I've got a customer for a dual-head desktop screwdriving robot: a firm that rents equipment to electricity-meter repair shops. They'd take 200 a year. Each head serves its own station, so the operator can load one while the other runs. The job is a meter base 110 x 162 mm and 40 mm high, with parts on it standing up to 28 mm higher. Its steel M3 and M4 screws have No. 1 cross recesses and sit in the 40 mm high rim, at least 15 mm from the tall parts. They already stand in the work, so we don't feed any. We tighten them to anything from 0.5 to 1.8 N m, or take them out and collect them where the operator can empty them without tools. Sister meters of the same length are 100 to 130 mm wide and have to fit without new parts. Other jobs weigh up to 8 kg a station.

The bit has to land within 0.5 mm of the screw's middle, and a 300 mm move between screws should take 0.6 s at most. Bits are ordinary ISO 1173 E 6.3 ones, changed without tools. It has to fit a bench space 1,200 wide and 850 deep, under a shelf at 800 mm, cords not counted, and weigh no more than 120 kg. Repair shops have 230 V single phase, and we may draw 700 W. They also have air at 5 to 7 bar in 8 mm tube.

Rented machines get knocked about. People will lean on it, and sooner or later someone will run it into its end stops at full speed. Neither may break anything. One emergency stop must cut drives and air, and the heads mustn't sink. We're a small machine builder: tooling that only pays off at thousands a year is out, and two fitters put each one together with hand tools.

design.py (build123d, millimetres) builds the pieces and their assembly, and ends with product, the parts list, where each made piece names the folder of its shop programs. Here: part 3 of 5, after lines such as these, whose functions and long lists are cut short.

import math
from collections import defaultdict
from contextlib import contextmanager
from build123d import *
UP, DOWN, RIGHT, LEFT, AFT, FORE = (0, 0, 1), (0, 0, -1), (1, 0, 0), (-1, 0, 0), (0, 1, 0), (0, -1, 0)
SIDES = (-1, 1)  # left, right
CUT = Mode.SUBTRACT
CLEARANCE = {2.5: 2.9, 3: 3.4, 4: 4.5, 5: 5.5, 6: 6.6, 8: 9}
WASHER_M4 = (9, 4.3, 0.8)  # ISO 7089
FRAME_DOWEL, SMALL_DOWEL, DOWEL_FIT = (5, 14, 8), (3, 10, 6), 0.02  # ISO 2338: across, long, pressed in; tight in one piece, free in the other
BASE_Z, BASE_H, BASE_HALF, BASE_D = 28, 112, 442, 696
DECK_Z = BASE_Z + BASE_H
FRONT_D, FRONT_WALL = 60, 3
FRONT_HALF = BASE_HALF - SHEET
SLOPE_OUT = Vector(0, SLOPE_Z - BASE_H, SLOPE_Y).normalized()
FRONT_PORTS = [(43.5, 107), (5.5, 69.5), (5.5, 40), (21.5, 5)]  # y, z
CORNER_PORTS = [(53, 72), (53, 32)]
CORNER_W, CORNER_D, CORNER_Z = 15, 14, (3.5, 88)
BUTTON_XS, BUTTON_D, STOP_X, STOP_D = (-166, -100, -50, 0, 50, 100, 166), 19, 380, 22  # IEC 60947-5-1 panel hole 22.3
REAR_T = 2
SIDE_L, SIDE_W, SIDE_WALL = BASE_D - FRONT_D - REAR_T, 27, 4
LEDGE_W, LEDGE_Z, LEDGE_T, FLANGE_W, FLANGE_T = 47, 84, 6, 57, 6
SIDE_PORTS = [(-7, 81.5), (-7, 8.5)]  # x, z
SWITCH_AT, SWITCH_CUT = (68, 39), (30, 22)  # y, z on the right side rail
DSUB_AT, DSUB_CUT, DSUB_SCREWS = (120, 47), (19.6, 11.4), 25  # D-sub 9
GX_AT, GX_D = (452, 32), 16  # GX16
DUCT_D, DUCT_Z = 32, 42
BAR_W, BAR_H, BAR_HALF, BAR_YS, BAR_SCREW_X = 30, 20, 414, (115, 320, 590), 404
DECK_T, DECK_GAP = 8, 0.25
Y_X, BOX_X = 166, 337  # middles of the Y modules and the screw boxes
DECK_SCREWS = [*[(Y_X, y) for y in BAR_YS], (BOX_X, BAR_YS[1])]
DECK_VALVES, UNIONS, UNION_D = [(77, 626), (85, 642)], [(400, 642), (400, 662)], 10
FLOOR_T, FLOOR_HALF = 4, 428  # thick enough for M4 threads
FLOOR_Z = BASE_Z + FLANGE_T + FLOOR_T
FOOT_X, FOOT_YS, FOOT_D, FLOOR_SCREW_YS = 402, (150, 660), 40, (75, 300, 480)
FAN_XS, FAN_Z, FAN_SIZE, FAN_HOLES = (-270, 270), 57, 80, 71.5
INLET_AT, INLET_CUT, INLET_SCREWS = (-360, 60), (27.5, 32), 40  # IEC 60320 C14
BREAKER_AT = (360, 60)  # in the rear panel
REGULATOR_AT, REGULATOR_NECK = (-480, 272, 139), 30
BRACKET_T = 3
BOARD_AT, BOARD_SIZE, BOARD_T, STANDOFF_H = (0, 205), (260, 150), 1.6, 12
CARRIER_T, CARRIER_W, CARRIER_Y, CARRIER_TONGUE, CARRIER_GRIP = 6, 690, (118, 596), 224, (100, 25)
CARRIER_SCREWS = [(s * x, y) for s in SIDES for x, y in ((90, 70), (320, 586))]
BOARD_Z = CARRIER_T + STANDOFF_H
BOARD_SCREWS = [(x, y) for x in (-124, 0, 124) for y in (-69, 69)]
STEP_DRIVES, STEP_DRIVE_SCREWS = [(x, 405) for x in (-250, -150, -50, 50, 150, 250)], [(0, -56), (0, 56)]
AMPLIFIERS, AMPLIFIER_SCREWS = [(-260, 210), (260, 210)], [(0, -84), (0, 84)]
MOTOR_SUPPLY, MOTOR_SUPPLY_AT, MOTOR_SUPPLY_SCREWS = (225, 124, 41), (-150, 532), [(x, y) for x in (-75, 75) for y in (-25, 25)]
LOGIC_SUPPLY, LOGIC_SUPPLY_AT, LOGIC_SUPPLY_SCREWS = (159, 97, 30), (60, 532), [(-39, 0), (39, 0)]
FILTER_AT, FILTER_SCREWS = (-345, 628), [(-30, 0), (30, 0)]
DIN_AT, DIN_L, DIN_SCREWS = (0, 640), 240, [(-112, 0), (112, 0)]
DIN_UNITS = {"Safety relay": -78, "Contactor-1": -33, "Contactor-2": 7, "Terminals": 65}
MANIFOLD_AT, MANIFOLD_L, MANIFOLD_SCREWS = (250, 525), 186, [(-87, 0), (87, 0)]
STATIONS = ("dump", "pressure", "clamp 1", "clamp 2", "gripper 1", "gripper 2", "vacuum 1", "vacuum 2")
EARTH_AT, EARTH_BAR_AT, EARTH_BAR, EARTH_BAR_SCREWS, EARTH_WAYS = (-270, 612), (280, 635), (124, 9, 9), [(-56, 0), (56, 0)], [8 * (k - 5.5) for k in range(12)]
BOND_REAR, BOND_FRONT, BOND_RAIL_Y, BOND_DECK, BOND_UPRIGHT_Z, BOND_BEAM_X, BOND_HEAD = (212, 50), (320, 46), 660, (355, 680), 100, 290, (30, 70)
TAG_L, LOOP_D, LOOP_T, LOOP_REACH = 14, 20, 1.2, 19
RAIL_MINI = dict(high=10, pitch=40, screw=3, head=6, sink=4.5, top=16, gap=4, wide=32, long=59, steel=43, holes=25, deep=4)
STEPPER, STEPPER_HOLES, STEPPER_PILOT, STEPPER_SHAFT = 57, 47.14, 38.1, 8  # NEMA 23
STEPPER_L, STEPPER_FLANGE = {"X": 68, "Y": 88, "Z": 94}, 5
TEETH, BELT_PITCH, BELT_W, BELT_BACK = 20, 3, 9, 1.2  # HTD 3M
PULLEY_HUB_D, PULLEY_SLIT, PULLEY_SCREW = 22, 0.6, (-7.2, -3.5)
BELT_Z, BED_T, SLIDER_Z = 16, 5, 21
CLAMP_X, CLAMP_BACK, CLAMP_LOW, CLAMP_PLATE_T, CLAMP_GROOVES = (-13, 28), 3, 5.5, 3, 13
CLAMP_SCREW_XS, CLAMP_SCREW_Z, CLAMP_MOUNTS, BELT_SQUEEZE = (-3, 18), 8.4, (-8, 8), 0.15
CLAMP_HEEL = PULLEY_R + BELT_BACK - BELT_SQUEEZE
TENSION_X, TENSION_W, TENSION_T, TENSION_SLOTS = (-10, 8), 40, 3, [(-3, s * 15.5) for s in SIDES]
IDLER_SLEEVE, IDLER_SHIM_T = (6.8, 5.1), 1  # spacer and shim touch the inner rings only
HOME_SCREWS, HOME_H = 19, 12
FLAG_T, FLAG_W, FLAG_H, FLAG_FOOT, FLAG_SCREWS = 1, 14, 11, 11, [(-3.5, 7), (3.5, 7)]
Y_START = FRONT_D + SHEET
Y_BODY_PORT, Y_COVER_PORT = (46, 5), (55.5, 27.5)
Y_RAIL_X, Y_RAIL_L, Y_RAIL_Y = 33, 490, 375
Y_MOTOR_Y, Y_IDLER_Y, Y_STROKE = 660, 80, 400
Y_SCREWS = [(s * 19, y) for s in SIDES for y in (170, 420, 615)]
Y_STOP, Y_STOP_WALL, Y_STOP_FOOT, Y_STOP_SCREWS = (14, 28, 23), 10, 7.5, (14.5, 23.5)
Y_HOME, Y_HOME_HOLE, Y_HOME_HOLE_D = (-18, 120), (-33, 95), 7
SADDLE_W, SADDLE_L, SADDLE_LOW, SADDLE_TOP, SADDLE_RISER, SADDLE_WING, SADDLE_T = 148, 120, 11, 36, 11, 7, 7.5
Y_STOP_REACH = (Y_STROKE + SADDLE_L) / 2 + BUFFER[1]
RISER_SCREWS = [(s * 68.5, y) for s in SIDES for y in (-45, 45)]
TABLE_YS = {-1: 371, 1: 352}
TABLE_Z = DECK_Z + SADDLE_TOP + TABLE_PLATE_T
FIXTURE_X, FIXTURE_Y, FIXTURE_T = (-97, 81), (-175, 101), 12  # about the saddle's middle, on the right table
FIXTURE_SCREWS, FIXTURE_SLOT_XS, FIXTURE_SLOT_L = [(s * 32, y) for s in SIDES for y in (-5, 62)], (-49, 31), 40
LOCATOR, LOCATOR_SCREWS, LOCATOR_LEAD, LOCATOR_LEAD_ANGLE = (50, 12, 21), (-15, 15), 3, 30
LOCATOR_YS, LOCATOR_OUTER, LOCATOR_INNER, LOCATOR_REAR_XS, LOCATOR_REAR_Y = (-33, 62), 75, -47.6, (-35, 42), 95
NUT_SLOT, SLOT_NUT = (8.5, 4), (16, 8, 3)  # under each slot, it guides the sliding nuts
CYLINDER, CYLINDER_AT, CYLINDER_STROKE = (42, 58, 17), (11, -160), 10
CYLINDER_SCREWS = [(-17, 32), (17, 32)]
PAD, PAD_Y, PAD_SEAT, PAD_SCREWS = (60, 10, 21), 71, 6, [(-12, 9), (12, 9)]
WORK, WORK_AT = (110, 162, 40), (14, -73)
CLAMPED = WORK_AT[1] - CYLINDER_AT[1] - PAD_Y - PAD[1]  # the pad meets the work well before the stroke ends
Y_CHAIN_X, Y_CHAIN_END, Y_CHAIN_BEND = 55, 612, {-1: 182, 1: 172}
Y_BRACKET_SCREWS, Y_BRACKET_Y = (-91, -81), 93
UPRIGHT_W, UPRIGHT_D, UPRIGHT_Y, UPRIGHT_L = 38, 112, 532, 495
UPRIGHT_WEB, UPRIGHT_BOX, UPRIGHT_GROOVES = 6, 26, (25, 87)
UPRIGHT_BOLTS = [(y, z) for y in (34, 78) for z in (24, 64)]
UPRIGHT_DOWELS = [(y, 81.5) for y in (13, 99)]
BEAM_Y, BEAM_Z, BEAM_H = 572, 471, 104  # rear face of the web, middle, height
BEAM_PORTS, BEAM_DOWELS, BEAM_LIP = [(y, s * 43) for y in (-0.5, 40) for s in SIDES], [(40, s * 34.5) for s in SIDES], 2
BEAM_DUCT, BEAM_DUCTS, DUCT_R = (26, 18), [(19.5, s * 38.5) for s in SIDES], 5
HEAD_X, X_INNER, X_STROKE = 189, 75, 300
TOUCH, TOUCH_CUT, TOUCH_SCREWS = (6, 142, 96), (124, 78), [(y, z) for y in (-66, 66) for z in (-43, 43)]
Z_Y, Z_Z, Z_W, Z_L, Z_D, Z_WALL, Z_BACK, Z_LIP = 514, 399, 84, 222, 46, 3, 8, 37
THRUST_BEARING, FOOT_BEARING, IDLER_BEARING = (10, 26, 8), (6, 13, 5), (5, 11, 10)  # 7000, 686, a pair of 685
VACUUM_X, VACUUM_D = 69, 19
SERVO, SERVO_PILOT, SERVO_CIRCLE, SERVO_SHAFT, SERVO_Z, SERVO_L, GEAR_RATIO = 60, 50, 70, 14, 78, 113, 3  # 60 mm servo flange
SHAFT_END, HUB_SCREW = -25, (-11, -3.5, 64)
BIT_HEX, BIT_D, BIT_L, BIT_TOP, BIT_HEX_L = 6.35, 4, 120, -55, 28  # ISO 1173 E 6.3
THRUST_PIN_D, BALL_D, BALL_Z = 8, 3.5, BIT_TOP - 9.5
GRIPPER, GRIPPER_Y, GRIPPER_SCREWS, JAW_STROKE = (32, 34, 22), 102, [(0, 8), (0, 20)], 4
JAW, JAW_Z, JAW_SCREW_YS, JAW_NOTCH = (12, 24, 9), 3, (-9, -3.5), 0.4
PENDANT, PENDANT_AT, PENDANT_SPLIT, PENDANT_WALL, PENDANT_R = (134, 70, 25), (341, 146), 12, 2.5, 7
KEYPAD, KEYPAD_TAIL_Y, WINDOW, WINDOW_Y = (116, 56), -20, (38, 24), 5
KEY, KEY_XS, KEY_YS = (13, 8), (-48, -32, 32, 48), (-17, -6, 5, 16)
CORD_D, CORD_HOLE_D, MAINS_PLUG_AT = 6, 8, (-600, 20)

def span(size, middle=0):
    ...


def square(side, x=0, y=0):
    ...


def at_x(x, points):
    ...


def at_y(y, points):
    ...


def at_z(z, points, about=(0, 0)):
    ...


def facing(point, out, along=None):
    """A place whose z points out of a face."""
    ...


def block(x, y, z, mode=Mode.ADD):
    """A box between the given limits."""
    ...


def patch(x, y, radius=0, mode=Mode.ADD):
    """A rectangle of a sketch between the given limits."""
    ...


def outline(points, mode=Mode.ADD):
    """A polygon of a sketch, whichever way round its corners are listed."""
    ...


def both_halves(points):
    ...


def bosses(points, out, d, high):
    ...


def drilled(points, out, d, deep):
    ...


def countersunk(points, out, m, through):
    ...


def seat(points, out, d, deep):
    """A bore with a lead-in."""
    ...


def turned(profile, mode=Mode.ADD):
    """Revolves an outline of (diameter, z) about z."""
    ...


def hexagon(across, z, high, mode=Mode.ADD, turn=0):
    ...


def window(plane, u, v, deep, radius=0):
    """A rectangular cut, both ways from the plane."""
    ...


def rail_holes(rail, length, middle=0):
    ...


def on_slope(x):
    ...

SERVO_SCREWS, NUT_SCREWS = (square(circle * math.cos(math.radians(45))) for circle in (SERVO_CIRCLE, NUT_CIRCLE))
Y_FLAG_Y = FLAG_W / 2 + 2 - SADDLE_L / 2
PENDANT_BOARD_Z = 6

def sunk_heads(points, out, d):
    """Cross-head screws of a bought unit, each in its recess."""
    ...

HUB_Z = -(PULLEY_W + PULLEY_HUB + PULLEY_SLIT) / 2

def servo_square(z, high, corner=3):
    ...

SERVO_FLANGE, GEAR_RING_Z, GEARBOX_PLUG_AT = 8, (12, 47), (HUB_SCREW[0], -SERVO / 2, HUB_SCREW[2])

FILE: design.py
def make_servo():
    """Flange on z = 0; its two plugs face +x."""
    with BuildPart() as motor:
        servo_square(0, SERVO_FLANGE)
        for size, z in ((SERVO, (0, 77)), (SERVO - 1, (77, 78)), (SERVO, (78, SERVO_L))):
            with BuildSketch(Plane.XY.offset(z[0])):
                Rectangle(size, size)
                with Locations(*square(SERVO + 2)):
                    RectangleRounded(22, 22, 4.7, mode=CUT)
            extrude(amount=z[1] - z[0])
        with BuildSketch(Plane.XY.offset(SERVO_FLANGE)), PolarLocations(SERVO / 2, 4), GridLocations(0, 36, 1, 2):
            Rectangle(3, 4.4)  # each side stands out as a broad rib
        extrude(amount=SERVO_L, mode=CUT)
        with BuildSketch(Plane.XY.offset(SERVO_L)), Locations(*square(SERVO - 4)):
            RectangleRounded(26, 26, 4)  # the encoder cap is stepped for its screws
        extrude(amount=-8, mode=CUT)
        sunk_heads(at_z(SERVO_L - 8, square(37)), UP, 4)
        bosses([(0, 0, 0)], DOWN, SERVO_PILOT - 0.04, 3)
        with BuildSketch(Plane.YZ):
            patch((-16, 6), (84, 109), 3)
            patch((-8, 16), (44, 64), 3)
        extrude(amount=SERVO / 2 + 14)
        sunk_heads(at_x(SERVO / 2 + 14, [(-11, 104), (1, 104), (-3, 54), (11, 54)]), RIGHT, 4)
        drilled(at_z(SERVO_FLANGE, SERVO_SCREWS), UP, CLEARANCE[4], SERVO_FLANGE)
        drilled([(0, 0, -3)], DOWN, SERVO_SHAFT + 0.1, 63.2)
    return motor.part


def make_servo_rotor():
    with BuildPart() as rotor:
        turned([(0, 60), (SERVO_SHAFT, 60), (SERVO_SHAFT, -29.5), (SERVO_SHAFT - 1, -30), (0, -30)])
    return rotor.part


def make_gearbox_flange():
    with BuildPart() as flange:
        servo_square(0, SERVO_FLANGE)
        bosses([(0, 0, 0)], UP, SERVO - 1, GEAR_RING_Z[0])
        bosses([(0, 0, 0)], DOWN, SERVO_PILOT - 0.04, 3)
        drilled(at_z(SERVO_FLANGE, SERVO_SCREWS), UP, 5, SERVO_FLANGE)
        drilled([(0, 0, -3)], DOWN, SERVO_SHAFT + 0.1, 15)
    return flange.part


def make_gearbox_ring():
    low, high = GEAR_RING_Z
    with BuildPart() as ring:
        turned([(44.2, low), (SERVO, low), (SERVO, high), (44.2, high)])
        for out in (FORE, AFT, LEFT, RIGHT):
            drilled([Vector(out) * (SERVO / 2) + Vector(0, 0, z) for z in (low + 5, high - 5)], out, 5.5, 1.5)
    return ring.part


def make_gearbox_adapter():
    low = GEAR_RING_Z[1]
    with BuildPart() as adapter:
        servo_square(low, SERVO_Z - low)
        turned([(0, low), (SERVO - 1, low), (SERVO - 1, low + 8), (84, low + 20), (84, SERVO_Z), (0, SERVO_Z)], Mode.INTERSECT)
        drilled([(0, 0, SERVO_Z)], UP, SERVO_PILOT, 4)
        drilled([(0, 0, SERVO_Z)], UP, 35, SERVO_Z - low)
        drilled(at_z(SERVO_Z, SERVO_SCREWS), UP, 4, 22)
        drilled([GEARBOX_PLUG_AT], FORE, 8, 22)
    return adapter.part


def make_gearbox_plug():
    with BuildPart() as plug:
        turned([(0, 1.2), (9, 1.2), (11, 0), (8, 0), (8, -1), (8.4, -1), (8, -2.5), (8.4, -2.5), (7.6, -4), (0, -4)])
    return plug.part


def make_gearbox_input():
    """Clamping hub and sun gear."""
    with BuildPart() as sun:
        turned([(0, 25), (16, 25), (16, 43), (32, 43), (32, SERVO_Z - 6), (SERVO_SHAFT, SERVO_Z - 6), (SERVO_SHAFT, SERVO_Z - 31), (0, SERVO_Z - 31)])
        block((-16, 0), span(1.5), (SERVO_Z - 31, SERVO_Z), CUT)
        drilled([HUB_SCREW], AFT, 7.4, 12)
        drilled([HUB_SCREW], FORE, CLEARANCE[4], -HUB_SCREW[1])
        drilled([HUB_SCREW], FORE, 4, 20)
    return sun.part


def make_gearbox_output():
    """Planet carrier and output shaft."""
    low = GEAR_RING_Z[0] + 0.1
    with BuildPart() as carrier:
        turned([(0, SHAFT_END), (SERVO_SHAFT - 1, SHAFT_END), (SERVO_SHAFT - 0.02, SHAFT_END + 0.5), (SERVO_SHAFT - 0.02, low), (44, low), (44, 42.9), (16.1, 42.9), (16.1, 24.9), (0, 24.9)])
        block(span(SERVO_SHAFT), (-SERVO_SHAFT, 1 - SERVO_SHAFT / 2), (SHAFT_END, -6), CUT)
    return carrier.part


def make_bit():
    groove = BALL_Z - BIT_TOP
    with BuildPart() as bit:
        hexagon(BIT_HEX, 0, -BIT_HEX_L)
        turned([(8, groove + 2.5), (5, groove + 1), (5, groove - 1), (8, groove - 2.5)], CUT)
        turned([(0, 0), (BIT_D - 0.04, 0), (BIT_D - 0.04, 4 - BIT_L), (1.2, -BIT_L), (0, -BIT_L)])
        with Locations((0, 0, 2 - BIT_L)), GridLocations(3.8, 3.8, 2, 2):
            Box(3, 3, 6, mode=CUT)
    return bit.part


# ---------------------------------------------------------------- bought pneumatics

PISTONS = [(s * 9, CYLINDER[2] / 2 + 0.5) for s in SIDES]
CYLINDER_PORT_YS = (10, 28)


def make_cylinder():
    wide, long, high = CYLINDER
    with BuildPart() as body:
        with BuildSketch(Plane.XZ):
            patch(span(wide), (0, high), 1)
            patch(span(4), (high - 3, high), mode=CUT)
        extrude(amount=-long)
        drilled(at_y(0, PISTONS), FORE, 12, 2)
        drilled(at_y(long, PISTONS), AFT, 6.1, 45)
        drilled(at_z(high, CYLINDER_SCREWS), UP, CLEARANCE[3], high)
        drilled(at_z(high, CYLINDER_SCREWS), UP, 6, 3.5)
        for s in SIDES:
            drilled([(s * wide / 2, y, PISTONS[0][1]) for y in CYLINDER_PORT_YS], (s, 0, 0), 5, 5)
    return body.part


def make_cylinder_rods():
    with BuildPart() as rods:
        block(span(CYLINDER[0] - 1), (PAD_Y - 8, PAD_Y), (1, CYLINDER[2]))
        bosses(at_y(PAD_Y - 8, PISTONS), FORE, 6, PAD_Y - 8 - (CYLINDER[1] - 45))
        drilled(at_y(PAD_Y, PAD_SCREWS), AFT, 3, 7)
    return rods.part


def make_elbow(m=5, tube_d=4):
    """Thread down from z = 0; the tube leaves along +x."""
    d = tube_d + 5.5
    with BuildPart() as elbow:
        turned([(0, 1.3 * d + 0.5), (d - 0.4, 1.3 * d + 0.5), (d - 0.4, 0), (m, 0), (m, -0.7 * m), (0, -0.7 * m)])
        hexagon(d, 0, 2.5)
        bosses([(0, 0, 0.8 * d)], RIGHT, d - 1, 1.6 * d)
        bosses([(1.6 * d, 0, 0.8 * d)], RIGHT, d, 1.5)
        drilled([(1.6 * d + 1.5, 0, 0.8 * d)], RIGHT, tube_d + 0.1, 1.6 * d + 2)
        drilled([(0, 0, 0.8 * d)], UP, tube_d / 2, 0.8 * d + m)
    return elbow.part


def make_speed_valve():
    with BuildPart() as valve:
        add(make_elbow())
        turned([(0, 12), (3, 12), (3, 21), (6, 21), (6, 25), (0, 25)])
        hexagon(7, 15, 2)
    return valve.part


def make_union():
    with BuildPart() as union:
        turned([(4.1, 15), (10, 15), (10, 13.5), (7, 13.5), (7, 12), (UNION_D, 12), (UNION_D, -14), (4.1, -14)])
        hexagon(14, 0, 4)
        drilled([(0, 0, 4)], UP, 4.1, 4)
    return union.part


GRIPPER_PORTS, FINGER_Z = [(28, 6), (27, 17)], JAW_Z + JAW[2]

def make_gripper():
    wide, long, high = GRIPPER
    with BuildPart() as body:
        block(span(wide), (0, long), (0, high))
        chamfer(body.edges().filter_by(Axis.Y), 1)
        block(span(wide), (0, 3), span(3.1, FINGER_Z + 3), CUT)
        block(span(wide), (1.95, 4.05), span(6.1, FINGER_Z + 3), CUT)
        drilled(at_z(0, GRIPPER_SCREWS), DOWN, 3, 8)
        sunk_heads(at_z(high, square(22, 0, long / 2)), UP, 3)
        for s in SIDES:
            drilled(at_x(s * wide / 2, GRIPPER_PORTS), (s, 0, 0), 5, 5)
    return body.part


def make_gripper_finger():
    with BuildPart() as finger:
        block(span(JAW[0]), (-12, -0.05), (0, 6))
        block(span(JAW[0]), (-1, 3), span(3, 3))
        block(span(JAW[0]), (2, 4), (0, 6))
        drilled([(0, y, 6) for y in JAW_SCREW_YS], UP, CLEARANCE[2.5], 6)
    return finger.part


REGULATOR_PORT_Z, G_QUARTER, G_EIGHTH, SUPPLY_MOUTH = -18, 13.16, 9.73, (20, 0, 11.2)


def make_regulator():
    """The shoulder under the bracket lies on z = 0; air enters at -y and leaves at +y, by G1/4."""
    with BuildPart() as body:
        turned([(0, 46), (25, 46), (28, 44), (28, 16), (24, 16), (24, 12), (REGULATOR_NECK, 12), (REGULATOR_NECK, 0), (39, 0), (39, -42), (0, -42)])
        with Locations((0, 0, 32)), PolarLocations(14.5, 12):
            Cylinder(1.5, 30, mode=CUT)
        for out in (FORE, AFT, LEFT):
            bosses([(0, 0, REGULATOR_PORT_Z)], out, 22, 21)
        drilled([(0, -21, REGULATOR_PORT_Z)], FORE, G_QUARTER, 42)
        drilled([(-21, 0, REGULATOR_PORT_Z)], LEFT, G_EIGHTH, 21)
        drilled([(0, 0, -42)], DOWN, 33, 8)
    return body.part


def make_regulator_bowl():
    with BuildPart() as bowl:
        turned([(0, -34), (33, -34), (33, -92), (0, -92)])
        fillet(bowl.edges().group_by(Axis.Z)[0], 9)
        drilled([(0, 0, -34)], UP, 28, 50)
        drilled([(0, 0, -92)], DOWN, 8, 8)
    return bowl.part


def make_regulator_drain():
    with BuildPart() as drain:
        turned([(0, -85), (8, -85), (8, -92), (14, -92), (13, -108), (0, -108)])
    return drain.part


def make_gauge():
    with BuildPart() as gauge:
        turned([(0, -7), (G_EIGHTH, -7), (G_EIGHTH, 8), (39, 8), (42, 10), (42, 31), (38, 31), (38, 29), (0, 29)])
        hexagon(12, 0, 8)
    return gauge.part


def make_vacuum_filter():
    with BuildPart() as filter_:
        half = [(4.1, 31), (11, 31), (11, 29), (9, 29), (9, 28), (13, 28), (13, 20), (VACUUM_D + 2, 17), (VACUUM_D + 2, 9), (VACUUM_D, 9)]
        turned([*half, *[(d, -z) for d, z in half[::-1]]])
    return filter_.part


VALVE_XS = {station: (k - 3.5) * 19 for k, station in enumerate(STATIONS)}


def make_manifold():
    with BuildPart() as manifold:
        block(span(MANIFOLD_L), span(50), (0, 20))
        for station, x in VALVE_XS.items():
            block(span(18, x), (-28, 30), (20, 47))
            if "vacuum" not in station:
                block(span(16, x), (30, 48), (22, 45))
            if "clamp" in station:  # a second coil, so that the valve stays as last switched
                block(span(16, x), (-46, -28), (22, 45))
        drilled(at_z(20, MANIFOLD_SCREWS), UP, CLEARANCE[4], 20)
    return manifold.part


# ---------------------------------------------------------------- bought electrics


def make_push_button():
    with BuildPart() as button:
        turned([(0, 2), (13, 2), (13, 1), (15.5, 1), (15.5, 2), (19, 2), (22, 0.6), (22, 0), (BUTTON_D, 0), (BUTTON_D, -16), (16, -16), (16, -30), (0, -30)])
    return button.part


def make_stop_body():
    with BuildPart() as body:
        turned([(0, 12), (26, 12), (30, 9), (30, 0), (STOP_D, 0), (STOP_D, -14), (20, -14), (20, -32), (0, -32)])
    return body.part


def make_stop_mushroom():
    with BuildPart() as mushroom:
        turned([(0, 27), (21, 27), (21, 28), (40, 26), (40, 18), (24, 16), (24, 12), (0, 12)])
        fillet(mushroom.edges().filter_by(GeomType.CIRCLE).filter_by_position(Axis.Z, 25.5, 26.5), 3)
    return mushroom.part


def make_rocker(wall):
    long, high = SWITCH_CUT
    with BuildPart() as switch:
        block(span(long + 6), span(high + 4), (0, 2))
        with BuildSketch():
            RectangleRounded(long - 0.2, high - 0.2, 2)
        extrude(amount=-24)
        with BuildSketch(Plane.XZ):
            outline([(-12, 2), (12, 2), (12, 9), (0, 5), (-12, 4)])
            outline(both_halves([(long / 2 + 0.4, -wall), (long / 2 - 0.2, -wall - 8)]))
        extrude(amount=8, both=True)
    return switch.part


def make_dsub_socket():
    with BuildPart() as socket:
        with BuildSketch():
            RectangleRounded(31, 12.5, 1)
        extrude(amount=1)
        with BuildSketch(Plane.XY.offset(-10)):
            RectangleRounded(16.4, 8, 2.5)
        extrude(amount=17)
        drilled([(x, 0, 1) for x in span(DSUB_SCREWS)], UP, 3.1, 1)
    return socket.part


def make_dsub_plug():
    with BuildPart() as plug:
        with BuildSketch(Plane.XZ):
            outline(both_halves([(16.5, 8), (16.5, 12), (14, 12), (12, 38), (6, 44)]))
        extrude(amount=7.5, both=True)
        with BuildSketch(Plane.XY.offset(1)):
            RectangleRounded(18, 9.6, 3.3)
            RectangleRounded(16.4, 8, 2.5, mode=CUT)
        extrude(amount=7)
        turned([(0, 44), (11, 44), (8, 62), (0, 62)])
        bosses([(x, 0, 12) for x in span(DSUB_SCREWS)], UP, 6, 30)  # thumb screws
    return plug.part


def make_gx_socket():
    with BuildPart() as socket:
        turned([(0, 10), (GX_D, 10), (GX_D, 2), (26, 2), (26, 0), (GX_D, 0), (GX_D, -12), (0, -12)])
    return socket.part


def make_gx_plug():
    with BuildPart() as plug:
        turned([(0, 10), (GX_D, 10), (GX_D, 4), (19, 4), (19, 14), (15, 14), (15, 20), (16.5, 20), (16.5, 28), (12, 32), (12, 40), (0, 40)])
        block(span(17), span(6), (33, 39))
    return plug.part


INLET_PINS = [(-7, 3), (7, 3), (0, 7)]


def make_inlet():
    wide, high = INLET_CUT
    with BuildPart() as inlet:
        with BuildSketch():
            RectangleRounded(wide + 3.5, high + 4, 2)
            SlotCenterToCenter(INLET_SCREWS, 10)
        extrude(amount=3)
        with BuildSketch():
            RectangleRounded(wide - 0.6, high - 0.6, 1)
        extrude(amount=-24)
        block(span(24.5), span(16.5, 5), (-14, 3), CUT)
        for x, y in INLET_PINS:
            block(span(2, x), span(4, y), (-14, 0))
        countersunk([(x, 0, 3) for x in span(INLET_SCREWS)], UP, 3, 3)
    return inlet.part


def make_cord_connector():
    """IEC 60320 C13."""
    with BuildPart() as connector:
        block(span(24.5), span(16.5, 5), (-14, 4))
        with BuildSketch(Plane.XY.offset(4)):
            patch(span(28), span(20, 5), 4)
        extrude(amount=30)
        bosses([(0, 5, 34)], UP, 11, 16)
        for x, y in INLET_PINS:
            block(span(2, x), span(4, y), (-14, 1), CUT)
    return connector.part


def make_mains_plug():
    with BuildPart() as plug:
        with BuildSketch():
            outline(both_halves([(6, 0), (16, -22), (16, -36)]))
        extrude(amount=30)
        for x, z in ((-7, 9), (7, 9), (0, 22)):
            block(span(1.5, x), (-54, -36), span(6.4, z))
    return plug.part


def make_fan():
    with BuildPart() as fan:
        with BuildSketch():
            RectangleRounded(FAN_SIZE, FAN_SIZE, 4)
            Circle(FAN_SIZE / 2 - 2, mode=CUT)
            Circle(16)
        extrude(amount=25)
        block(span(FAN_SIZE - 1), span(4), (0, 3))
        block(span(4), span(FAN_SIZE - 1), (0, 3))
        with Locations((0, 0, 14)), PolarLocations(25, 7):
            Box(23, 1.2, 22, rotation=(45, 0, 0))
        drilled(at_z(25, square(FAN_HOLES)), UP, CLEARANCE[4], 25)
    return fan.part


def make_step_drive():
    with BuildPart() as drive:
        block(span(75.5), span(120), (0, 3))
        block((-37.75, 26), span(102), (3, 34))
        for y, long in ((-30, 36), (2, 20), (32, 34)):  # signals, encoder, motor and supply
            block((26, 37), span(long, y), (3, 24))
        with Locations((-8, 0, 34)), GridLocations(7, 0, 7, 1):
            Box(3, 80, 6, mode=CUT)
        drilled(at_z(3, STEP_DRIVE_SCREWS), UP, CLEARANCE[3], 3)
    return drive.part


def make_amplifier():
    with BuildPart() as amplifier:
        block(span(130), span(180), (0, 3))
        block(span(130), span(156), (3, 48))
        for y, long in ((-52, 36), (-14, 22), (18, 26), (54, 30)):  # control, encoder, motor, mains
            block((65, 77), span(long, y), (14, 34))
        with Locations((-20, 0, 48)), GridLocations(8, 0, 9, 1):
            Box(4, 156, 16, mode=CUT)
        drilled(at_z(3, AMPLIFIER_SCREWS), UP, CLEARANCE[4], 3)
    return amplifier.part


def make_supply(size, screws, m):
    long, wide, high = size
    with BuildPart() as supply:
        block(span(long), span(wide), (0, high))
        block((-long / 2, 14 - long / 2), span(wide - 4), (18, high), CUT)  # terminals
        with Locations((10, 0, high)), GridLocations(10, 0, 10, 1):
            Box(4, wide - 30, 2, mode=CUT)
        drilled(at_z(0, screws), DOWN, m, 5)
    return supply.part


def make_earth_bar():
    long, wide, high = EARTH_BAR
    with BuildPart() as bar:
        block(span(long), span(wide), (0, high))
        drilled([(x, -wide / 2, high / 2) for x in EARTH_WAYS], FORE, 4.5, wide)
        bosses([(x, 0, high) for x in EARTH_WAYS], UP, 6, 3)
        drilled(at_z(high, EARTH_BAR_SCREWS), UP, CLEARANCE[4], high)
    return bar.part


def make_mains_filter():
    with BuildPart() as can:
        block(span(70), span(20), (0, 1))
        block(span(46), span(45), (0, 29))
        drilled(at_z(1, FILTER_SCREWS), UP, CLEARANCE[3], 1)
    return can.part


def make_din_rail():
    """EN 60715 TH 35 x 7.5."""
    with BuildPart() as rail:
        with BuildSketch(Plane.YZ):
            outline(both_halves([(13.5, 0), (13.5, 6.5), (17.5, 6.5), (17.5, 7.5), (12.5, 7.5), (12.5, 1)]))
        extrude(amount=DIN_L / 2, both=True)
        drilled(at_z(1, DIN_SCREWS), UP, CLEARANCE[4], 1)
    return rail.part


def make_din_unit(wide, shoulder, high):
    with BuildPart() as unit:
        with BuildSketch(Plane.YZ):
            outline(both_halves([(17.55, 7.5), (17.55, 6.45), (17, 6.45), (18, 3), (40, 3), (40, shoulder), (22.5, shoulder), (22.5, high)]))
        extrude(amount=wide / 2, both=True)
    return unit.part


def make_home_switch():
    with BuildPart() as switch:
        block(span(26), span(7), (0, 2))
        block(span(7), span(13.4), (0, HOME_H))
        block(span(7), span(5), (4, HOME_H), CUT)
        drilled([(x, 0, 2) for x in span(HOME_SCREWS)], UP, 3.2, 2)
    return switch.part


def make_touch_panel():
    thick, long, high = TOUCH
    with BuildPart() as panel:
        with BuildSketch(Plane.YZ):
            RectangleRounded(long, high, 4)
        extrude(amount=thick)
        block((-26, 0), span(TOUCH_CUT[0] - 2), span(TOUCH_CUT[1] - 2))
        block((thick - 1, thick), span(110), span(64), CUT)
        drilled(at_x(0, TOUCH_SCREWS), LEFT, 3, 5.2)
    return panel.part


def make_lead_plug(wide, thick, long, clamp=()):
    """An in-line connector, or its hood, on a lead."""
    with BuildPart() as plug:
        block(span(wide), span(thick), span(long))
        chamfer(plug.edges().filter_by(Axis.Y), 2.5)
        block(span(wide + 2), span(thick + 2), span(long / 3))
        block(span(4), (-thick / 2 - 3, 0), span(long / 2))
        drilled([(0, 0, long / 2)], UP, CORD_D, long)
        for s in SIDES if clamp else ():
            sunk_heads(at_y(s * thick / 2, clamp), (0, s, 0), 3.5)
    return plug.part


def make_keypad():
    with BuildPart() as keypad:
        with BuildSketch():
            RectangleRounded(*KEYPAD, 3)
            patch(span(WINDOW[0]), span(WINDOW[1], WINDOW_Y), 1, CUT)
        extrude(amount=0.6)
        with BuildSketch(), Locations(*[(x, y) for x in KEY_XS for y in KEY_YS]):
            RectangleRounded(*KEY, 2)
        extrude(amount=1.4)
    return keypad.part


def make_display():
    high = PENDANT[2] - PENDANT_WALL - PENDANT_BOARD_Z - BOARD_T - 0.3
    with BuildPart() as display:
        block(span(WINDOW[0] + 6), span(WINDOW[1] + 8), (high - 6, high))
        block(span(20.3), span(2.5, WINDOW[1] / 2 + 2), (0, high - 6))  # pin header
    return display.part


# ---------------------------------------------------------------- the work: an electricity meter


def make_meter_case():
    wide, long, high = WORK
    with BuildPart() as case:
        with BuildSketch():
            patch(span(wide), (0, long), 5)
        extrude(amount=high)
        window(Plane.XY.offset(high), span(wide - 5), (38, long - 2.5), 3, 3)
        window(Plane.XY.offset(high), span(wide - 32), (-5, 22), 9)
        for s in SIDES:
            window(Plane.XY.offset(high), span(11, s * (wide / 2 - 8)), (3, 22), 14, 2)
        for x in (-31.5, -10.5, 10.5, 31.5):
            seat([(x, 0, 16)], FORE, 14, 2)
            drilled([(x, 0, 16)], FORE, 9, 18)
            window(Plane.XY.offset(high), span(7, x), (22, 33), 5)
        for x in (-21, 0, 21):
            window(Plane.XY.offset(high), span(9, x), (2, 12), 14)
    return case.part


def make_meter_board():
    wide, long, high = WORK
    with BuildPart() as pcb:
        with BuildSketch(Plane.XY.offset(high - 3)):
            patch(span(wide - 6), (38.5, long - 3), 3)
        extrude(amount=3)
        for x, y, size in ((-21, 74, (14, 8, 10)), (8, 54, (10, 8, 6)), (-44, 113, (6, 6, 11)), (36, 58, (7, 7, 4)), (20, 78, (12, 22, 2))):
            block(span(size[0], x), span(size[1], y), (high, high + size[2]))
    return pcb.part


def make_meter_display():
    high = WORK[2]
    with BuildPart() as parts:
        block(span(68, 2), (106, 142), (high + 22, high + 28))
        block(span(60, 2), (112, 142), (high, high + 22))
        bosses([(x, 104.5, high + 16) for x in (-26, -7)], UP, 5, 10)
    return parts.part


# ---------------------------------------------------------------- assembly: every copy, in the order in which it is fitted

# Set screws, studs, the nozzle's nut and every screw on a motor, a rail or a moving link go in with medium threadlocker.
PLACES, BODIES, ORDER = defaultdict(list), defaultdict(list), [[]]
JOINS, JOINTS, DRIVES, COUPLES, STOPS, SPRINGS, SLINGS, TOOLS, CARRIES, FLOWS = ([] for _ in range(10))
HAND = {-1: "Left", 1: "Right"}
NUMBER = {-1: 1, 1: 2}
BELT_RATIO = 360 / (TEETH * BELT_PITCH)  # degrees a millimetre
# Rated at half the holding torque: 1.2 N m (X) and 1.9 N m (Y) on a pitch radius of 9.55, 1.2 N m (Z) on a lead of 20
# The controller ramps Y at 5 m/s2, about half of what its rated force gives a full table, so that the clamp keeps the work on its blocks.
THRUST = {"X": dict(rated=60, peak=115, speed=800), "Y": dict(rated=95, peak=180, speed=800), "Z": dict(rated=160, peak=320, speed=400, brake=True)}


class Site:
    """A module's datum, and the body that its pieces move with."""

    def __init__(self, at=Pos(), body="frame"):
        self.at, self.body = at, body

    def sub(self, at=Pos(), body=None):
        return Site(self.at * at, body or self.body)

    def point(self, p=(0, 0, 0)):
        return [round(v, 3) for v in (self.at * Pos(*p)).position]

    def way(self, v):
        return [round(c, 5) for c in (self.at * Pos(*v)).position - self.at.position]

    def copy(self, piece, at=Pos()):
        PLACES[piece].append(self.at * at)
        BODIES[self.body].append(f"{piece}-{len(PLACES[piece])}")
        return BODIES[self.body][-1]

    def put(self, copies, way, travel=60, **more):
        ORDER[-1].append({"put": copies, "from": self.way(way), "travel": travel, **more})
        return copies

    def fit(self, piece, at=Pos(), way=UP, travel=60, **more):
        return self.put([self.copy(piece, at)], way, travel, **more)[0]

    def lay(self, piece, at, how):
        ORDER[-1].append({"put": [self.copy(piece, at)], "in_place": how})
        return BODIES[self.body][-1]

    def screws(self, piece, points, out, travel=None, **more):
        length = piece.rpartition("x")[2]
        return self.put([self.copy(piece, facing(p, out)) for p in points], out, travel or (int(length) + 2 if length.isdigit() else 20), **more)

    @contextmanager
    def group(self, name, way, travel=100, **more):
        ORDER.append([])
        yield
        steps = ORDER.pop()
        ORDER[-1].append({"group": name, "steps": steps})
        self.put(["@" + name], way, travel, **more)

    def joint(self, name, kind, axis, at=Pos(), **more):
        """A joint on this body; gives the site of what it moves."""
        moved = self.sub(at, name)
        JOINTS.append({"name": name, "type": kind, "on": self.body, "moves": name, "at": moved.point(), "axis": self.way(axis), **more})
        return moved


WORLD = Site()
FLOOR = WORLD.sub(Pos(0, 0, FLOOR_Z))
CARRIER = FLOOR.sub(Pos(0, 0, CARRIER_T))
DECK = WORLD.sub(Pos(0, 0, DECK_Z))
BEAM = WORLD.sub(Pos(0, BEAM_Y, BEAM_Z))


def handed(side, points):
    return [(side * x, *rest) for x, *rest in points]


def fit_rail_screws(site, rail, length, screw, blocks):
    """The rail lies along the site's x; blocks gives each block's x. Screws under a block go in with it pushed aside."""
    seat_z, free = rail["high"] - rail["sink"], rail_holes(rail, length)
    for name, middle in blocks.items():
        for s in SIDES:
            hidden = [x for x in free if 0 <= s * (x - middle) < rail["long"] / 2 + 6]
            if hidden:
                free = [x for x in free if x not in hidden]
                site.screws(screw, [(x, 0, seat_z) for x in hidden], UP, 25, aside={name: site.way((-s * (rail["long"] / 2 + 8), 0, 0))})
    site.screws(screw, [(x, 0, seat_z) for x in free], UP, 25)


def fit_dowels(site, dowel, points, out, holder):
    d, long, deep = dowel
    for pin in site.screws(f"Dowel {d}x{long}", [Vector(p) - Vector(out) * deep for p in points], out):
        JOINS.append([pin, holder, "press"])


def fit_home_switch(site, screw="Pan screw M3x6"):
    site.fit("Home switch", travel=20)
    site.screws(screw, [(x, 0, 2) for x in span(HOME_SCREWS)], UP)


def fit_flag(site, piece="Home flag", screws=FLAG_SCREWS):
    site.fit(piece, travel=20)
    site.screws("Pan screw M3x6", at_z(FLAG_T, screws), UP)


def fit_pulley(site, way, shaft):
    pulley = site.fit("Pulley", way=way, travel=30)
    site.screws("Cap screw M3x10", [(*PULLEY_SCREW, HUB_Z)], FORE)
    site.screws("Set screw M4x6", [(STEPPER_SHAFT / 2 + 5.5, 0, HUB_Z)], RIGHT)
    JOINS.append([pulley, shaft, "clamp"])
    return pulley


def fit_stepper(site, axis, belt_z):
    """A motor with its pulley, from behind through the pilot bore."""
    rotor, kind = site.joint(axis + " motor", "hinge", UP), axis[0].upper()
    with site.group(axis + " motor", DOWN, 40):
        by = site.put([site.copy(kind + " motor"), rotor.copy(kind + " motor shaft")], UP)
        pulley = fit_pulley(rotor.sub(Pos(0, 0, belt_z)), UP, by[1])
    DRIVES.append({"joint": axis, "by": by, **THRUST[kind]})
    return pulley


def fit_belt_wheels(site, axis, centres):
    """Motor, tension plate and idler of an X or Y axis."""
    pulley = fit_stepper(site, axis, BELT_Z)
    site.screws("Cap screw M4x10", at_z(-STEPPER_FLANGE, square(STEPPER_HOLES)), DOWN)
    end = site.sub(Pos(centres, 0, 0))
    wheel = end.joint(axis + " idler", "hinge", UP, Pos(0, 0, BELT_Z))
    with end.group(axis + " idler", UP, 40):
        rings = [on.copy("Idler bearing " + ring, Pos(0, 0, -IDLER_BEARING[2] / 2)) for on, ring in ((wheel.sub(body=end.body), "inner"), (wheel, "outer"))]
        idler, *_ = end.put([wheel.copy("Idler"), *rings], UP)
        end.fit("Idler spacer", Pos(0, 0, BED_T + TENSION_T), DOWN)
        end.fit("Tension plate", Pos(0, 0, BED_T), DOWN)
        end.fit("Idler shim", Pos(0, 0, BELT_Z + IDLER_BEARING[2] / 2))
        end.screws("Cap screw M5x20", [(0, 0, BELT_Z + IDLER_BEARING[2] / 2 + IDLER_SHIM_T)], UP)
        end.screws("Thin nut M5", [(0, 0, BED_T)], DOWN)
    end.put([end.copy("Washer M4", Pos(p)) for p in at_z(BED_T + TENSION_T, TENSION_SLOTS)], LEFT, 15)
    end.screws("Cap screw M4x8", at_z(BED_T + TENSION_T + WASHER_M4[2], TENSION_SLOTS), UP)
    return pulley, idler


def fit_belt_clamp(site):
    clamp = site.fit("Belt clamp", way=DOWN, travel=30)
    site.fit("Clamp plate", Pos(0, CLAMP_HEEL, 0), AFT, 10)
    site.screws("Cap screw M3x16", [(x, -CLAMP_BACK, CLAMP_SCREW_Z) for x in CLAMP_SCREW_XS], FORE)
    return clamp


def fit_belt(site, axis, piece, pulley, idler, clamp, sense):
    belt = site.lay(piece, Pos(0, 0, BELT_Z), "threaded")
    COUPLES.append({"follows": axis + " motor", "drive": axis, "ratio": sense * BELT_RATIO, "between": [pulley, clamp], "belt": belt})
    COUPLES.append({"follows": axis + " idler", "drive": axis + " motor", "between": [idler, pulley], "belt": belt})


CLIPS = {BAR_YS[0]: [(s * Y_X, 180) for s in SIDES], BAR_YS[1]: [(s * BOX_X, 0) for s in SIDES]}  # under the deck's screws


def fit_earth(site, m=4, screw="Pan screw M4x6"):
    """A toothed tag, which bites through plating and anodising, under a screw or nut of its own."""
    site.fit(f"Earth tag M{m}", travel=15)
    site.screws(screw, [(0, 0, 1)], UP)


def bond(side, piece):
    """Where a bonding lead ends; it leaves along the site's x."""
    return WORLD.sub({"floor": facing((*EARTH_AT, FLOOR_Z), UP, AFT),
                      "panel": facing((BOND_REAR[0], BASE_D - REAR_T, BASE_Z + BOND_REAR[1]), FORE, DOWN),
                      "front": facing((*BOND_FRONT, BASE_Z + FRONT_WALL), UP, RIGHT),
                      "rail": facing((side * BAR_SCREW_X, BOND_RAIL_Y, BASE_Z + LEDGE_Z), UP, (-side, 0, 0)),
                      "deck": facing((side * BOND_DECK[0], BOND_DECK[1], DECK_Z - DECK_T), DOWN, (-side, 0, 0)),
                      "upright": facing((side * (BASE_HALF + UPRIGHT_WEB), UPRIGHT_Y + UPRIGHT_D / 2, BASE_Z + BOND_UPRIGHT_Z), (side, 0, 0), DOWN),
                      "beam": facing((BOND_BEAM_X, BEAM_Y, BEAM_Z), AFT, RIGHT),
                      "head": facing((side * (HEAD_X + BOND_HEAD[0]), Z_Y + BOND_HEAD[1], Z_Z + Z_L), DOWN, (side, 0, 0))}[piece], f"x{NUMBER[side]}" if piece == "head" else None)


BONDS = [(1, "panel"), *[(s, piece) for s in SIDES for piece in ("rail", "deck", "upright", "head")], (1, "beam"), (1, "front")]  # a way of the earth bar each


def build_base():
    rails = {s: WORLD.sub(Pos(s * BASE_HALF, FRONT_D, BASE_Z)) for s in SIDES}
    FLOOR.fit("Floor")
    for s, rail in rails.items():
        post = WORLD.sub(Pos(s * BASE_HALF, UPRIGHT_Y, BASE_Z))
        with rail.group(HAND[s] + " side", (s, 0, 0)):
            wall = rail.fit(HAND[s] + " side rail")
            JOINS.extend([nut, wall, "press"] for nut in post.screws("Clinch nut M6", at_x(-s * SIDE_WALL, UPRIGHT_BOLTS), (-s, 0, 0)))
            fit_dowels(post, FRAME_DOWEL, at_x(0, UPRIGHT_DOWELS), (s, 0, 0), wall)
        FLOOR.screws("Pan screw M4x10", [(s * FOOT_X, y, -FLOOR_T - FLANGE_T) for y in FLOOR_SCREW_YS], DOWN)
        WORLD.screws("Foot", [(s * FOOT_X, y, BASE_Z) for y in FOOT_YS], DOWN, 25)
        FLOOR.screws("Nut M8", [(s * FOOT_X, y, 0) for y in FOOT_YS], UP)
        rail.fit(HAND[s] + " corner block", way=FORE)
        rail.screws("Cap screw M4x25", at_y(-CORNER_D, handed(s, SIDE_PORTS)), FORE)
        fit_earth(bond(s, "rail"))

    right = rails[1]
    JOINS.append([right.fit("Mains switch", facing((0, *SWITCH_AT), RIGHT), RIGHT), "Right side rail-1", "snap"])
    right.fit("D-sub socket", facing((0, *DSUB_AT), RIGHT), RIGHT)
    right.screws("Pan screw M3x6", [(1, y, DSUB_AT[1]) for y in span(DSUB_SCREWS, DSUB_AT[0])], RIGHT)
    right.screws("Round socket", [(0, *GX_AT)], RIGHT)
    right.screws("Panel nut M16", [(-SIDE_WALL, *GX_AT)], LEFT)

    with FLOOR.group("electrics", FORE, CARRIER_Y[1]):
        FLOOR.fit("Board carrier")
        CARRIER.screws("Standoff", at_z(0, BOARD_SCREWS, BOARD_AT), UP)
        FLOOR.screws("Sunk screw M3x10", at_z(0, BOARD_SCREWS, BOARD_AT), DOWN)
        FLOOR.fit("Controller board", Pos(*BOARD_AT, BOARD_Z))
        FLOOR.screws("Pan screw M3x6", at_z(BOARD_Z + BOARD_T, BOARD_SCREWS, BOARD_AT), UP)
        for piece, middles, pattern, screw, z in (("Stepper drive", STEP_DRIVES, STEP_DRIVE_SCREWS, "Pan screw M3x8", 3),
                                                  ("Servo amplifier", AMPLIFIERS, AMPLIFIER_SCREWS, "Cap screw M4x8", 3),
                                                  ("Motor supply", [MOTOR_SUPPLY_AT], MOTOR_SUPPLY_SCREWS, "Sunk screw M4x10", -CARRIER_T),
                                                  ("Logic supply", [LOGIC_SUPPLY_AT], LOGIC_SUPPLY_SCREWS, "Sunk screw M3x10", -CARRIER_T),
                                                  ("Valve manifold", [MANIFOLD_AT], MANIFOLD_SCREWS, "Cap screw M4x25", 20)):
            for middle in middles:
                CARRIER.fit(piece, Pos(*middle))
            CARRIER.screws(screw, [p for middle in middles for p in at_z(z, pattern, middle)], UP if z > 0 else DOWN)
    CARRIER.screws("Cap screw M4x10", at_z(0, CARRIER_SCREWS), UP)
    with FLOOR.group("switchgear", AFT):  # it comes out to the rear on its rail
        din_rail = FLOOR.fit("DIN rail", Pos(*DIN_AT))
        for unit, x in DIN_UNITS.items():
            JOINS.append([FLOOR.fit(unit.partition("-")[0], Pos(DIN_AT[0] + x, DIN_AT[1])), din_rail, "snap"])
    FLOOR.screws("Cap screw M4x8", at_z(1, DIN_SCREWS, DIN_AT), UP)
    for piece, middle, pattern, screw, z in (("Mains filter", FILTER_AT, FILTER_SCREWS, "Pan screw M3x6", 1), ("Earth bar", EARTH_BAR_AT, EARTH_BAR_SCREWS, "Cap screw M4x14", EARTH_BAR[2])):
        FLOOR.fit(piece, Pos(*middle))
        FLOOR.screws(screw, at_z(z, pattern, middle), UP)
    fit_earth(bond(1, "floor"))

    rear = WORLD.sub(Pos(0, BASE_D, BASE_Z))
    with rear.group("rear panel", AFT):
        rear.fit("Rear panel", way=AFT)
        for x in FAN_XS:
            rear.fit("Fan", facing((x, -REAR_T, FAN_Z), FORE), FORE)
            rear.screws("Pan screw M4x35", at_y(0, square(FAN_HOLES, x, FAN_Z)), AFT)
            rear.screws("Nut M4", at_y(-REAR_T - 25, square(FAN_HOLES, x, FAN_Z)), FORE)
        rear.fit("Mains inlet", facing((INLET_AT[0], 0, INLET_AT[1]), AFT, LEFT), AFT)
        for piece, y, out in (("Sunk screw M3x8", 3, AFT), ("Nut M3", -REAR_T, FORE)):
            rear.screws(piece, [(x, y, INLET_AT[1]) for x in span(INLET_SCREWS, INLET_AT[0])], out)
        JOINS.append([rear.fit("Breaker", facing(*at_y(0, [BREAKER_AT]), AFT), AFT), "Rear panel-1", "snap"])
        rear.screws("Pan screw M4x8", at_y(0, [BOND_REAR]), AFT)
        fit_earth(bond(1, "panel"), screw="Nut M4")
    rear.screws("Pan screw M4x10", [(s * (BASE_HALF + x), 0, z) for s in SIDES for x, z in SIDE_PORTS], AFT)

    front = WORLD.sub(Pos(0, 0, BASE_Z))
    with front.group("button panel", FORE):
        front.fit("Front rail")
        front.screws("Pan screw M4x10", at_z(0, [BOND_FRONT]), DOWN)
        fit_earth(bond(1, "front"), screw="Nut M4")
        front.screws("Push button", [on_slope(x) for x in BUTTON_XS], SLOPE_OUT, 35)
        front.put([front.copy(piece, facing(on_slope(STOP_X), SLOPE_OUT)) for piece in ("Stop button", "Stop mushroom")], SLOPE_OUT)
        for nut, xs in (("Panel nut M19", BUTTON_XS), ("Panel nut M22", [STOP_X])):
            front.screws(nut, [Vector(on_slope(x)) - SLOPE_OUT * FRONT_WALL for x in xs], -SLOPE_OUT, 35)
    for s in SIDES:
        front.fit("End cap", Pos(min(s * FRONT_HALF, s * BASE_HALF), 0, 0), (s, 0, 0))
        front.screws("Pan screw M3x8", at_x(s * BASE_HALF, FRONT_PORTS), (s, 0, 0))
        front.screws("Pan screw M4x10", at_x(s * BASE_HALF, CORNER_PORTS), (s, 0, 0))

    for y in BAR_YS:
        bar = WORLD.sub(Pos(0, y, BASE_Z + LEDGE_Z))
        with bar.group(f"cross bar at {y}", UP):
            bar.fit("Cross bar")
            for x, turn in CLIPS.get(y, ()):
                bar.fit("Cable clip", Pos(x, 0, 0) * Rot(0, 0, turn), DOWN)
                bar.screws("Cap screw M5x8", [(x, 0, -LOOP_T)], DOWN)
        bar.screws("Cap screw M5x20", [(s * BAR_SCREW_X, 0, BAR_H - 6) for s in SIDES], UP, 30)
    for s in SIDES:
        with DECK.group(HAND[s] + " deck", UP):
            DECK.fit(HAND[s] + " deck panel")
            for place in at_z(-DECK_T, handed(s, DECK_VALVES)):
                DECK.fit("Elbow", facing(place, DOWN, (-s, 0, 0)), DOWN)
            fit_earth(bond(s, "deck"), m=3, screw="Pan screw M3x5")
        DECK.screws("Sunk screw M5x16", at_z(0, handed(s, DECK_SCREWS)), UP)
        DECK.screws("Deck union", at_z(0, handed(s, UNIONS)), UP)
        for place in at_z(0, handed(s, DECK_VALVES)):
            DECK.fit("Deck valve", facing(place, UP, (-0.3 * s, 1, 0)))

def build_y(side):
    axis, table_y = f"y{NUMBER[side]}", TABLE_YS[side]
    module = DECK.sub(Pos(side * Y_X, 0, 0))
    table = module.joint(axis, "slide", AFT, Pos(0, table_y, 0), range=[y - table_y for y in span(Y_STROKE, Y_RAIL_Y)])
    drive = module.sub(facing((0, Y_MOTOR_Y, 0), UP, FORE))
    with module.group(axis + " module", UP):
        module.fit("Y body", Pos(0, Y_START, 0))
        for s in SIDES:
            rail = module.sub(facing((s * Y_RAIL_X, Y_RAIL_Y, BED_T), UP, AFT))
            _, runner = rail.put([rail.copy("Y rail"), rail.sub(body=axis).copy("Y block", Pos(table_y - Y_RAIL_Y, 0, 0))], UP)
            fit_rail_screws(rail, RAIL_MINI, Y_RAIL_L, "Cap screw M3x10", {runner: table_y - Y_RAIL_Y})
        fit_home_switch(module.sub(facing((*Y_HOME, BED_T), UP, AFT)))
        pulley, idler = fit_belt_wheels(drive, axis, Y_MOTOR_Y - Y_IDLER_Y)
    module.screws("Sunk screw M4x12", at_z(BED_T, Y_SCREWS), UP)
    module.fit("Deck grommet", Pos(*Y_HOME_HOLE, BED_T))
    buffers = {}
    for end in SIDES:
        for s in SIDES:
            stop = module.sub(Pos(s * Y_RAIL_X, Y_RAIL_Y + end * Y_STOP_REACH, BED_T) * Rot(0, 0, 90 - 90 * end))
            with stop.group(f"{axis} stop {NUMBER[end]} {HAND[s].lower()}", UP, 40):
                stop.fit("Y stop block")
                buffers[end], = stop.screws("Buffer", [(0, 0, SLIDER_Z - BED_T)], FORE)
            stop.screws("Cap screw M4x12", [(0, y, Y_STOP_FOOT) for y in Y_STOP_SCREWS], UP, 30)
    seat_z = SLIDER_Z + SADDLE_T - 3
    with table.group(axis + " saddle", UP):
        clamp = fit_belt_clamp(table.sub(facing((0, 0, 0), UP, FORE)))
        saddle = table.fit("Saddle")
        for s in SIDES:  # they carry the cover when a hand leans on it
            JOINS.append([table.fit("Slide tape", Pos(s * Y_RAIL_X, 0, SLIDER_Z + SADDLE_T)), saddle, "glue"])
        table.screws("Cap screw M3x10", [(0, y, seat_z) for y in CLAMP_MOUNTS], UP)
        fit_flag(table.sub(facing((Y_HOME[0], Y_FLAG_Y, SLIDER_Z), DOWN, FORE)))
    table.screws("Cap screw M3x8", [p for s in SIDES for p in at_z(seat_z, square(RAIL_MINI["holes"], s * Y_RAIL_X))], UP)
    fit_belt(drive, axis, "Y belt", pulley, idler, clamp, 1)
    STOPS.extend({"joint": axis, "at": Y_RAIL_Y + end * Y_STROKE / 2 - table_y, "between": [saddle, buffer]} for end, buffer in buffers.items())
    module.fit("Y end plate", Pos(0, BASE_D, 0), AFT)
    module.fit("Y cover", Pos(0, Y_START, 0))
    module.fit("Y end plate", Pos(0, Y_START, 0), FORE)
    for y, out in ((FRONT_D, FORE), (BASE_D, AFT)):
        for (x, z), screw in ((Y_BODY_PORT, "Pan screw M4x10"), (Y_COVER_PORT, "Pan screw M3x8")):
            module.screws(screw, [(s * x, y, z) for s in SIDES], out)

    fixture = table.sub(Pos(0, 0, TABLE_Z - DECK_Z))
    fixture.fit("Table plate")
    fixture.screws("Sunk screw M4x16", at_z(0, RISER_SCREWS), UP)
    top = fixture.sub(Pos(0, 0, FIXTURE_T))
    cylinder = top.sub(Pos(side * CYLINDER_AT[0], CYLINDER_AT[1], 0))
    rods = cylinder.joint(f"clamp {NUMBER[side]}", "slide", AFT, range=[0, CLAMPED if side > 0 else CYLINDER_STROKE])  # on the right table the work ends the stroke
    with fixture.group(axis + " fixture", UP):
        by = cylinder.put([cylinder.copy("Clamp cylinder"), rods.copy("Clamp rods")], UP)
        DRIVES.append({"joint": rods.body, "by": by, "rated": 78, "peak": 110, "speed": 100})  # two pistons of 10 at 5 and 7 bar
        pad = rods.fit("Clamp pad", Pos(0, PAD_Y, 0), AFT)
        rods.screws("Cap screw M3x10", at_y(PAD_Y + PAD[1] - PAD_SEAT, PAD_SCREWS), AFT)
        for y, along in zip(CYLINDER_PORT_YS, (FORE, AFT)):
            cylinder.fit("Speed valve", facing((-side * CYLINDER[0] / 2, y, PISTONS[0][1]), (-side, 0, 0), along), (-side, 0, 0))
        cylinder.screws("Port plug", [(side * CYLINDER[0] / 2, y, PISTONS[0][1]) for y in CYLINDER_PORT_YS], (side, 0, 0))
        plate = fixture.fit(HAND[side] + " fixture plate", way=DOWN)
        cylinder.screws("Cap screw M3x25", at_z(CYLINDER[2] - 3.5, CYLINDER_SCREWS), UP, 40)
        cylinder.put([cylinder.copy("Slot nut", facing(p, DOWN, AFT)) for p in at_z(NUT_SLOT[1] - FIXTURE_T, CYLINDER_SCREWS)], DOWN, 20)
        for x, y, turn in [*[(x, LOCATOR_REAR_Y, 0) for x in LOCATOR_REAR_XS], *[(x, y, 90) for x in (LOCATOR_OUTER, LOCATOR_INNER) for y in LOCATOR_YS]]:
            locator = top.sub(Pos(side * x, y, 0) * Rot(0, 0, turn))
            locator.fit("Locating block")
            locator.screws("Cap screw M3x25", [(v, 0, LOCATOR[2] - 7) for v in LOCATOR_SCREWS], UP, 50)
        fixture.screws("Slot nut", [(side * LOCATOR_INNER, y + v, NUT_SLOT[1]) for y in LOCATOR_YS for v in LOCATOR_SCREWS], DOWN)
        fixture.fit("Y chain bracket", Pos(0, Y_BRACKET_Y, 0) * Rot(0, 0, 90 - 90 * side), DOWN)
        fixture.screws("Cap screw M3x10", [(side * x, Y_BRACKET_Y, -BRACKET_T) for x in Y_BRACKET_SCREWS], DOWN)
    fixture.screws("Washer M4", at_z(FIXTURE_T / 2, FIXTURE_SCREWS), UP)
    fixture.screws("Cap screw M4x14", at_z(FIXTURE_T / 2 + WASHER_M4[2], FIXTURE_SCREWS), UP, 25)
    CARRIES.append({"on": [plate], "newtons": 150})  # 8 kg of work and the bit's 70 N
    TOOLS.append({"on": plate, "at": top.point(), "payload_kg": 8})
    if side > 0:
        case, pcb, display = top.put([top.copy(piece, Pos(*WORK_AT)) for piece in ("Meter case", "Meter board", "Meter display")], UP)
        JOINS.extend([[case, plate, "rests"], [display, pcb, "solder"]])
        STOPS.append({"joint": rods.body, "at": CLAMPED, "between": [pad, case]})

    chain = DECK.lay(HAND[side] + " Y chain", facing((side * Y_CHAIN_X, Y_CHAIN_BEND[side], 0), UP, AFT), "threaded")
    DECK.screws("Pan screw M3x8", [(side * Y_CHAIN_X, Y_CHAIN_END, 2)], UP, 25)
    fixture.screws("Pan screw M3x6", [(side * (Y_CHAIN_X - Y_X), Y_BRACKET_Y, 2)], UP, 25)
    SLINGS.append([chain, "frame", axis])


def fit_upright(side):
    post = WORLD.sub(Pos(side * BASE_HALF, UPRIGHT_Y, BASE_Z))
    upright = post.fit(HAND[side] + " upright", way=(side, 0, 0))
    post.screws("Cap screw M6x16", at_x(side * UPRIGHT_WEB, UPRIGHT_BOLTS), (side, 0, 0))
    return upright


def fit_beam_end(side):
    """Screws, linings and bond, all from the upright's open duct."""
    out, web = (side, 0, 0), side * (BASE_HALF + UPRIGHT_WEB)
    BEAM.screws("Cap screw M6x20", at_x(web, BEAM_PORTS), out)
    WORLD.fit("Duct grommet", facing((web, UPRIGHT_Y + UPRIGHT_D / 2, BASE_Z + DUCT_Z), out), out)
    for place in at_x(web, BEAM_DUCTS):
        BEAM.fit("Duct strip", facing(place, out), out)
    fit_earth(bond(side, "upright"))
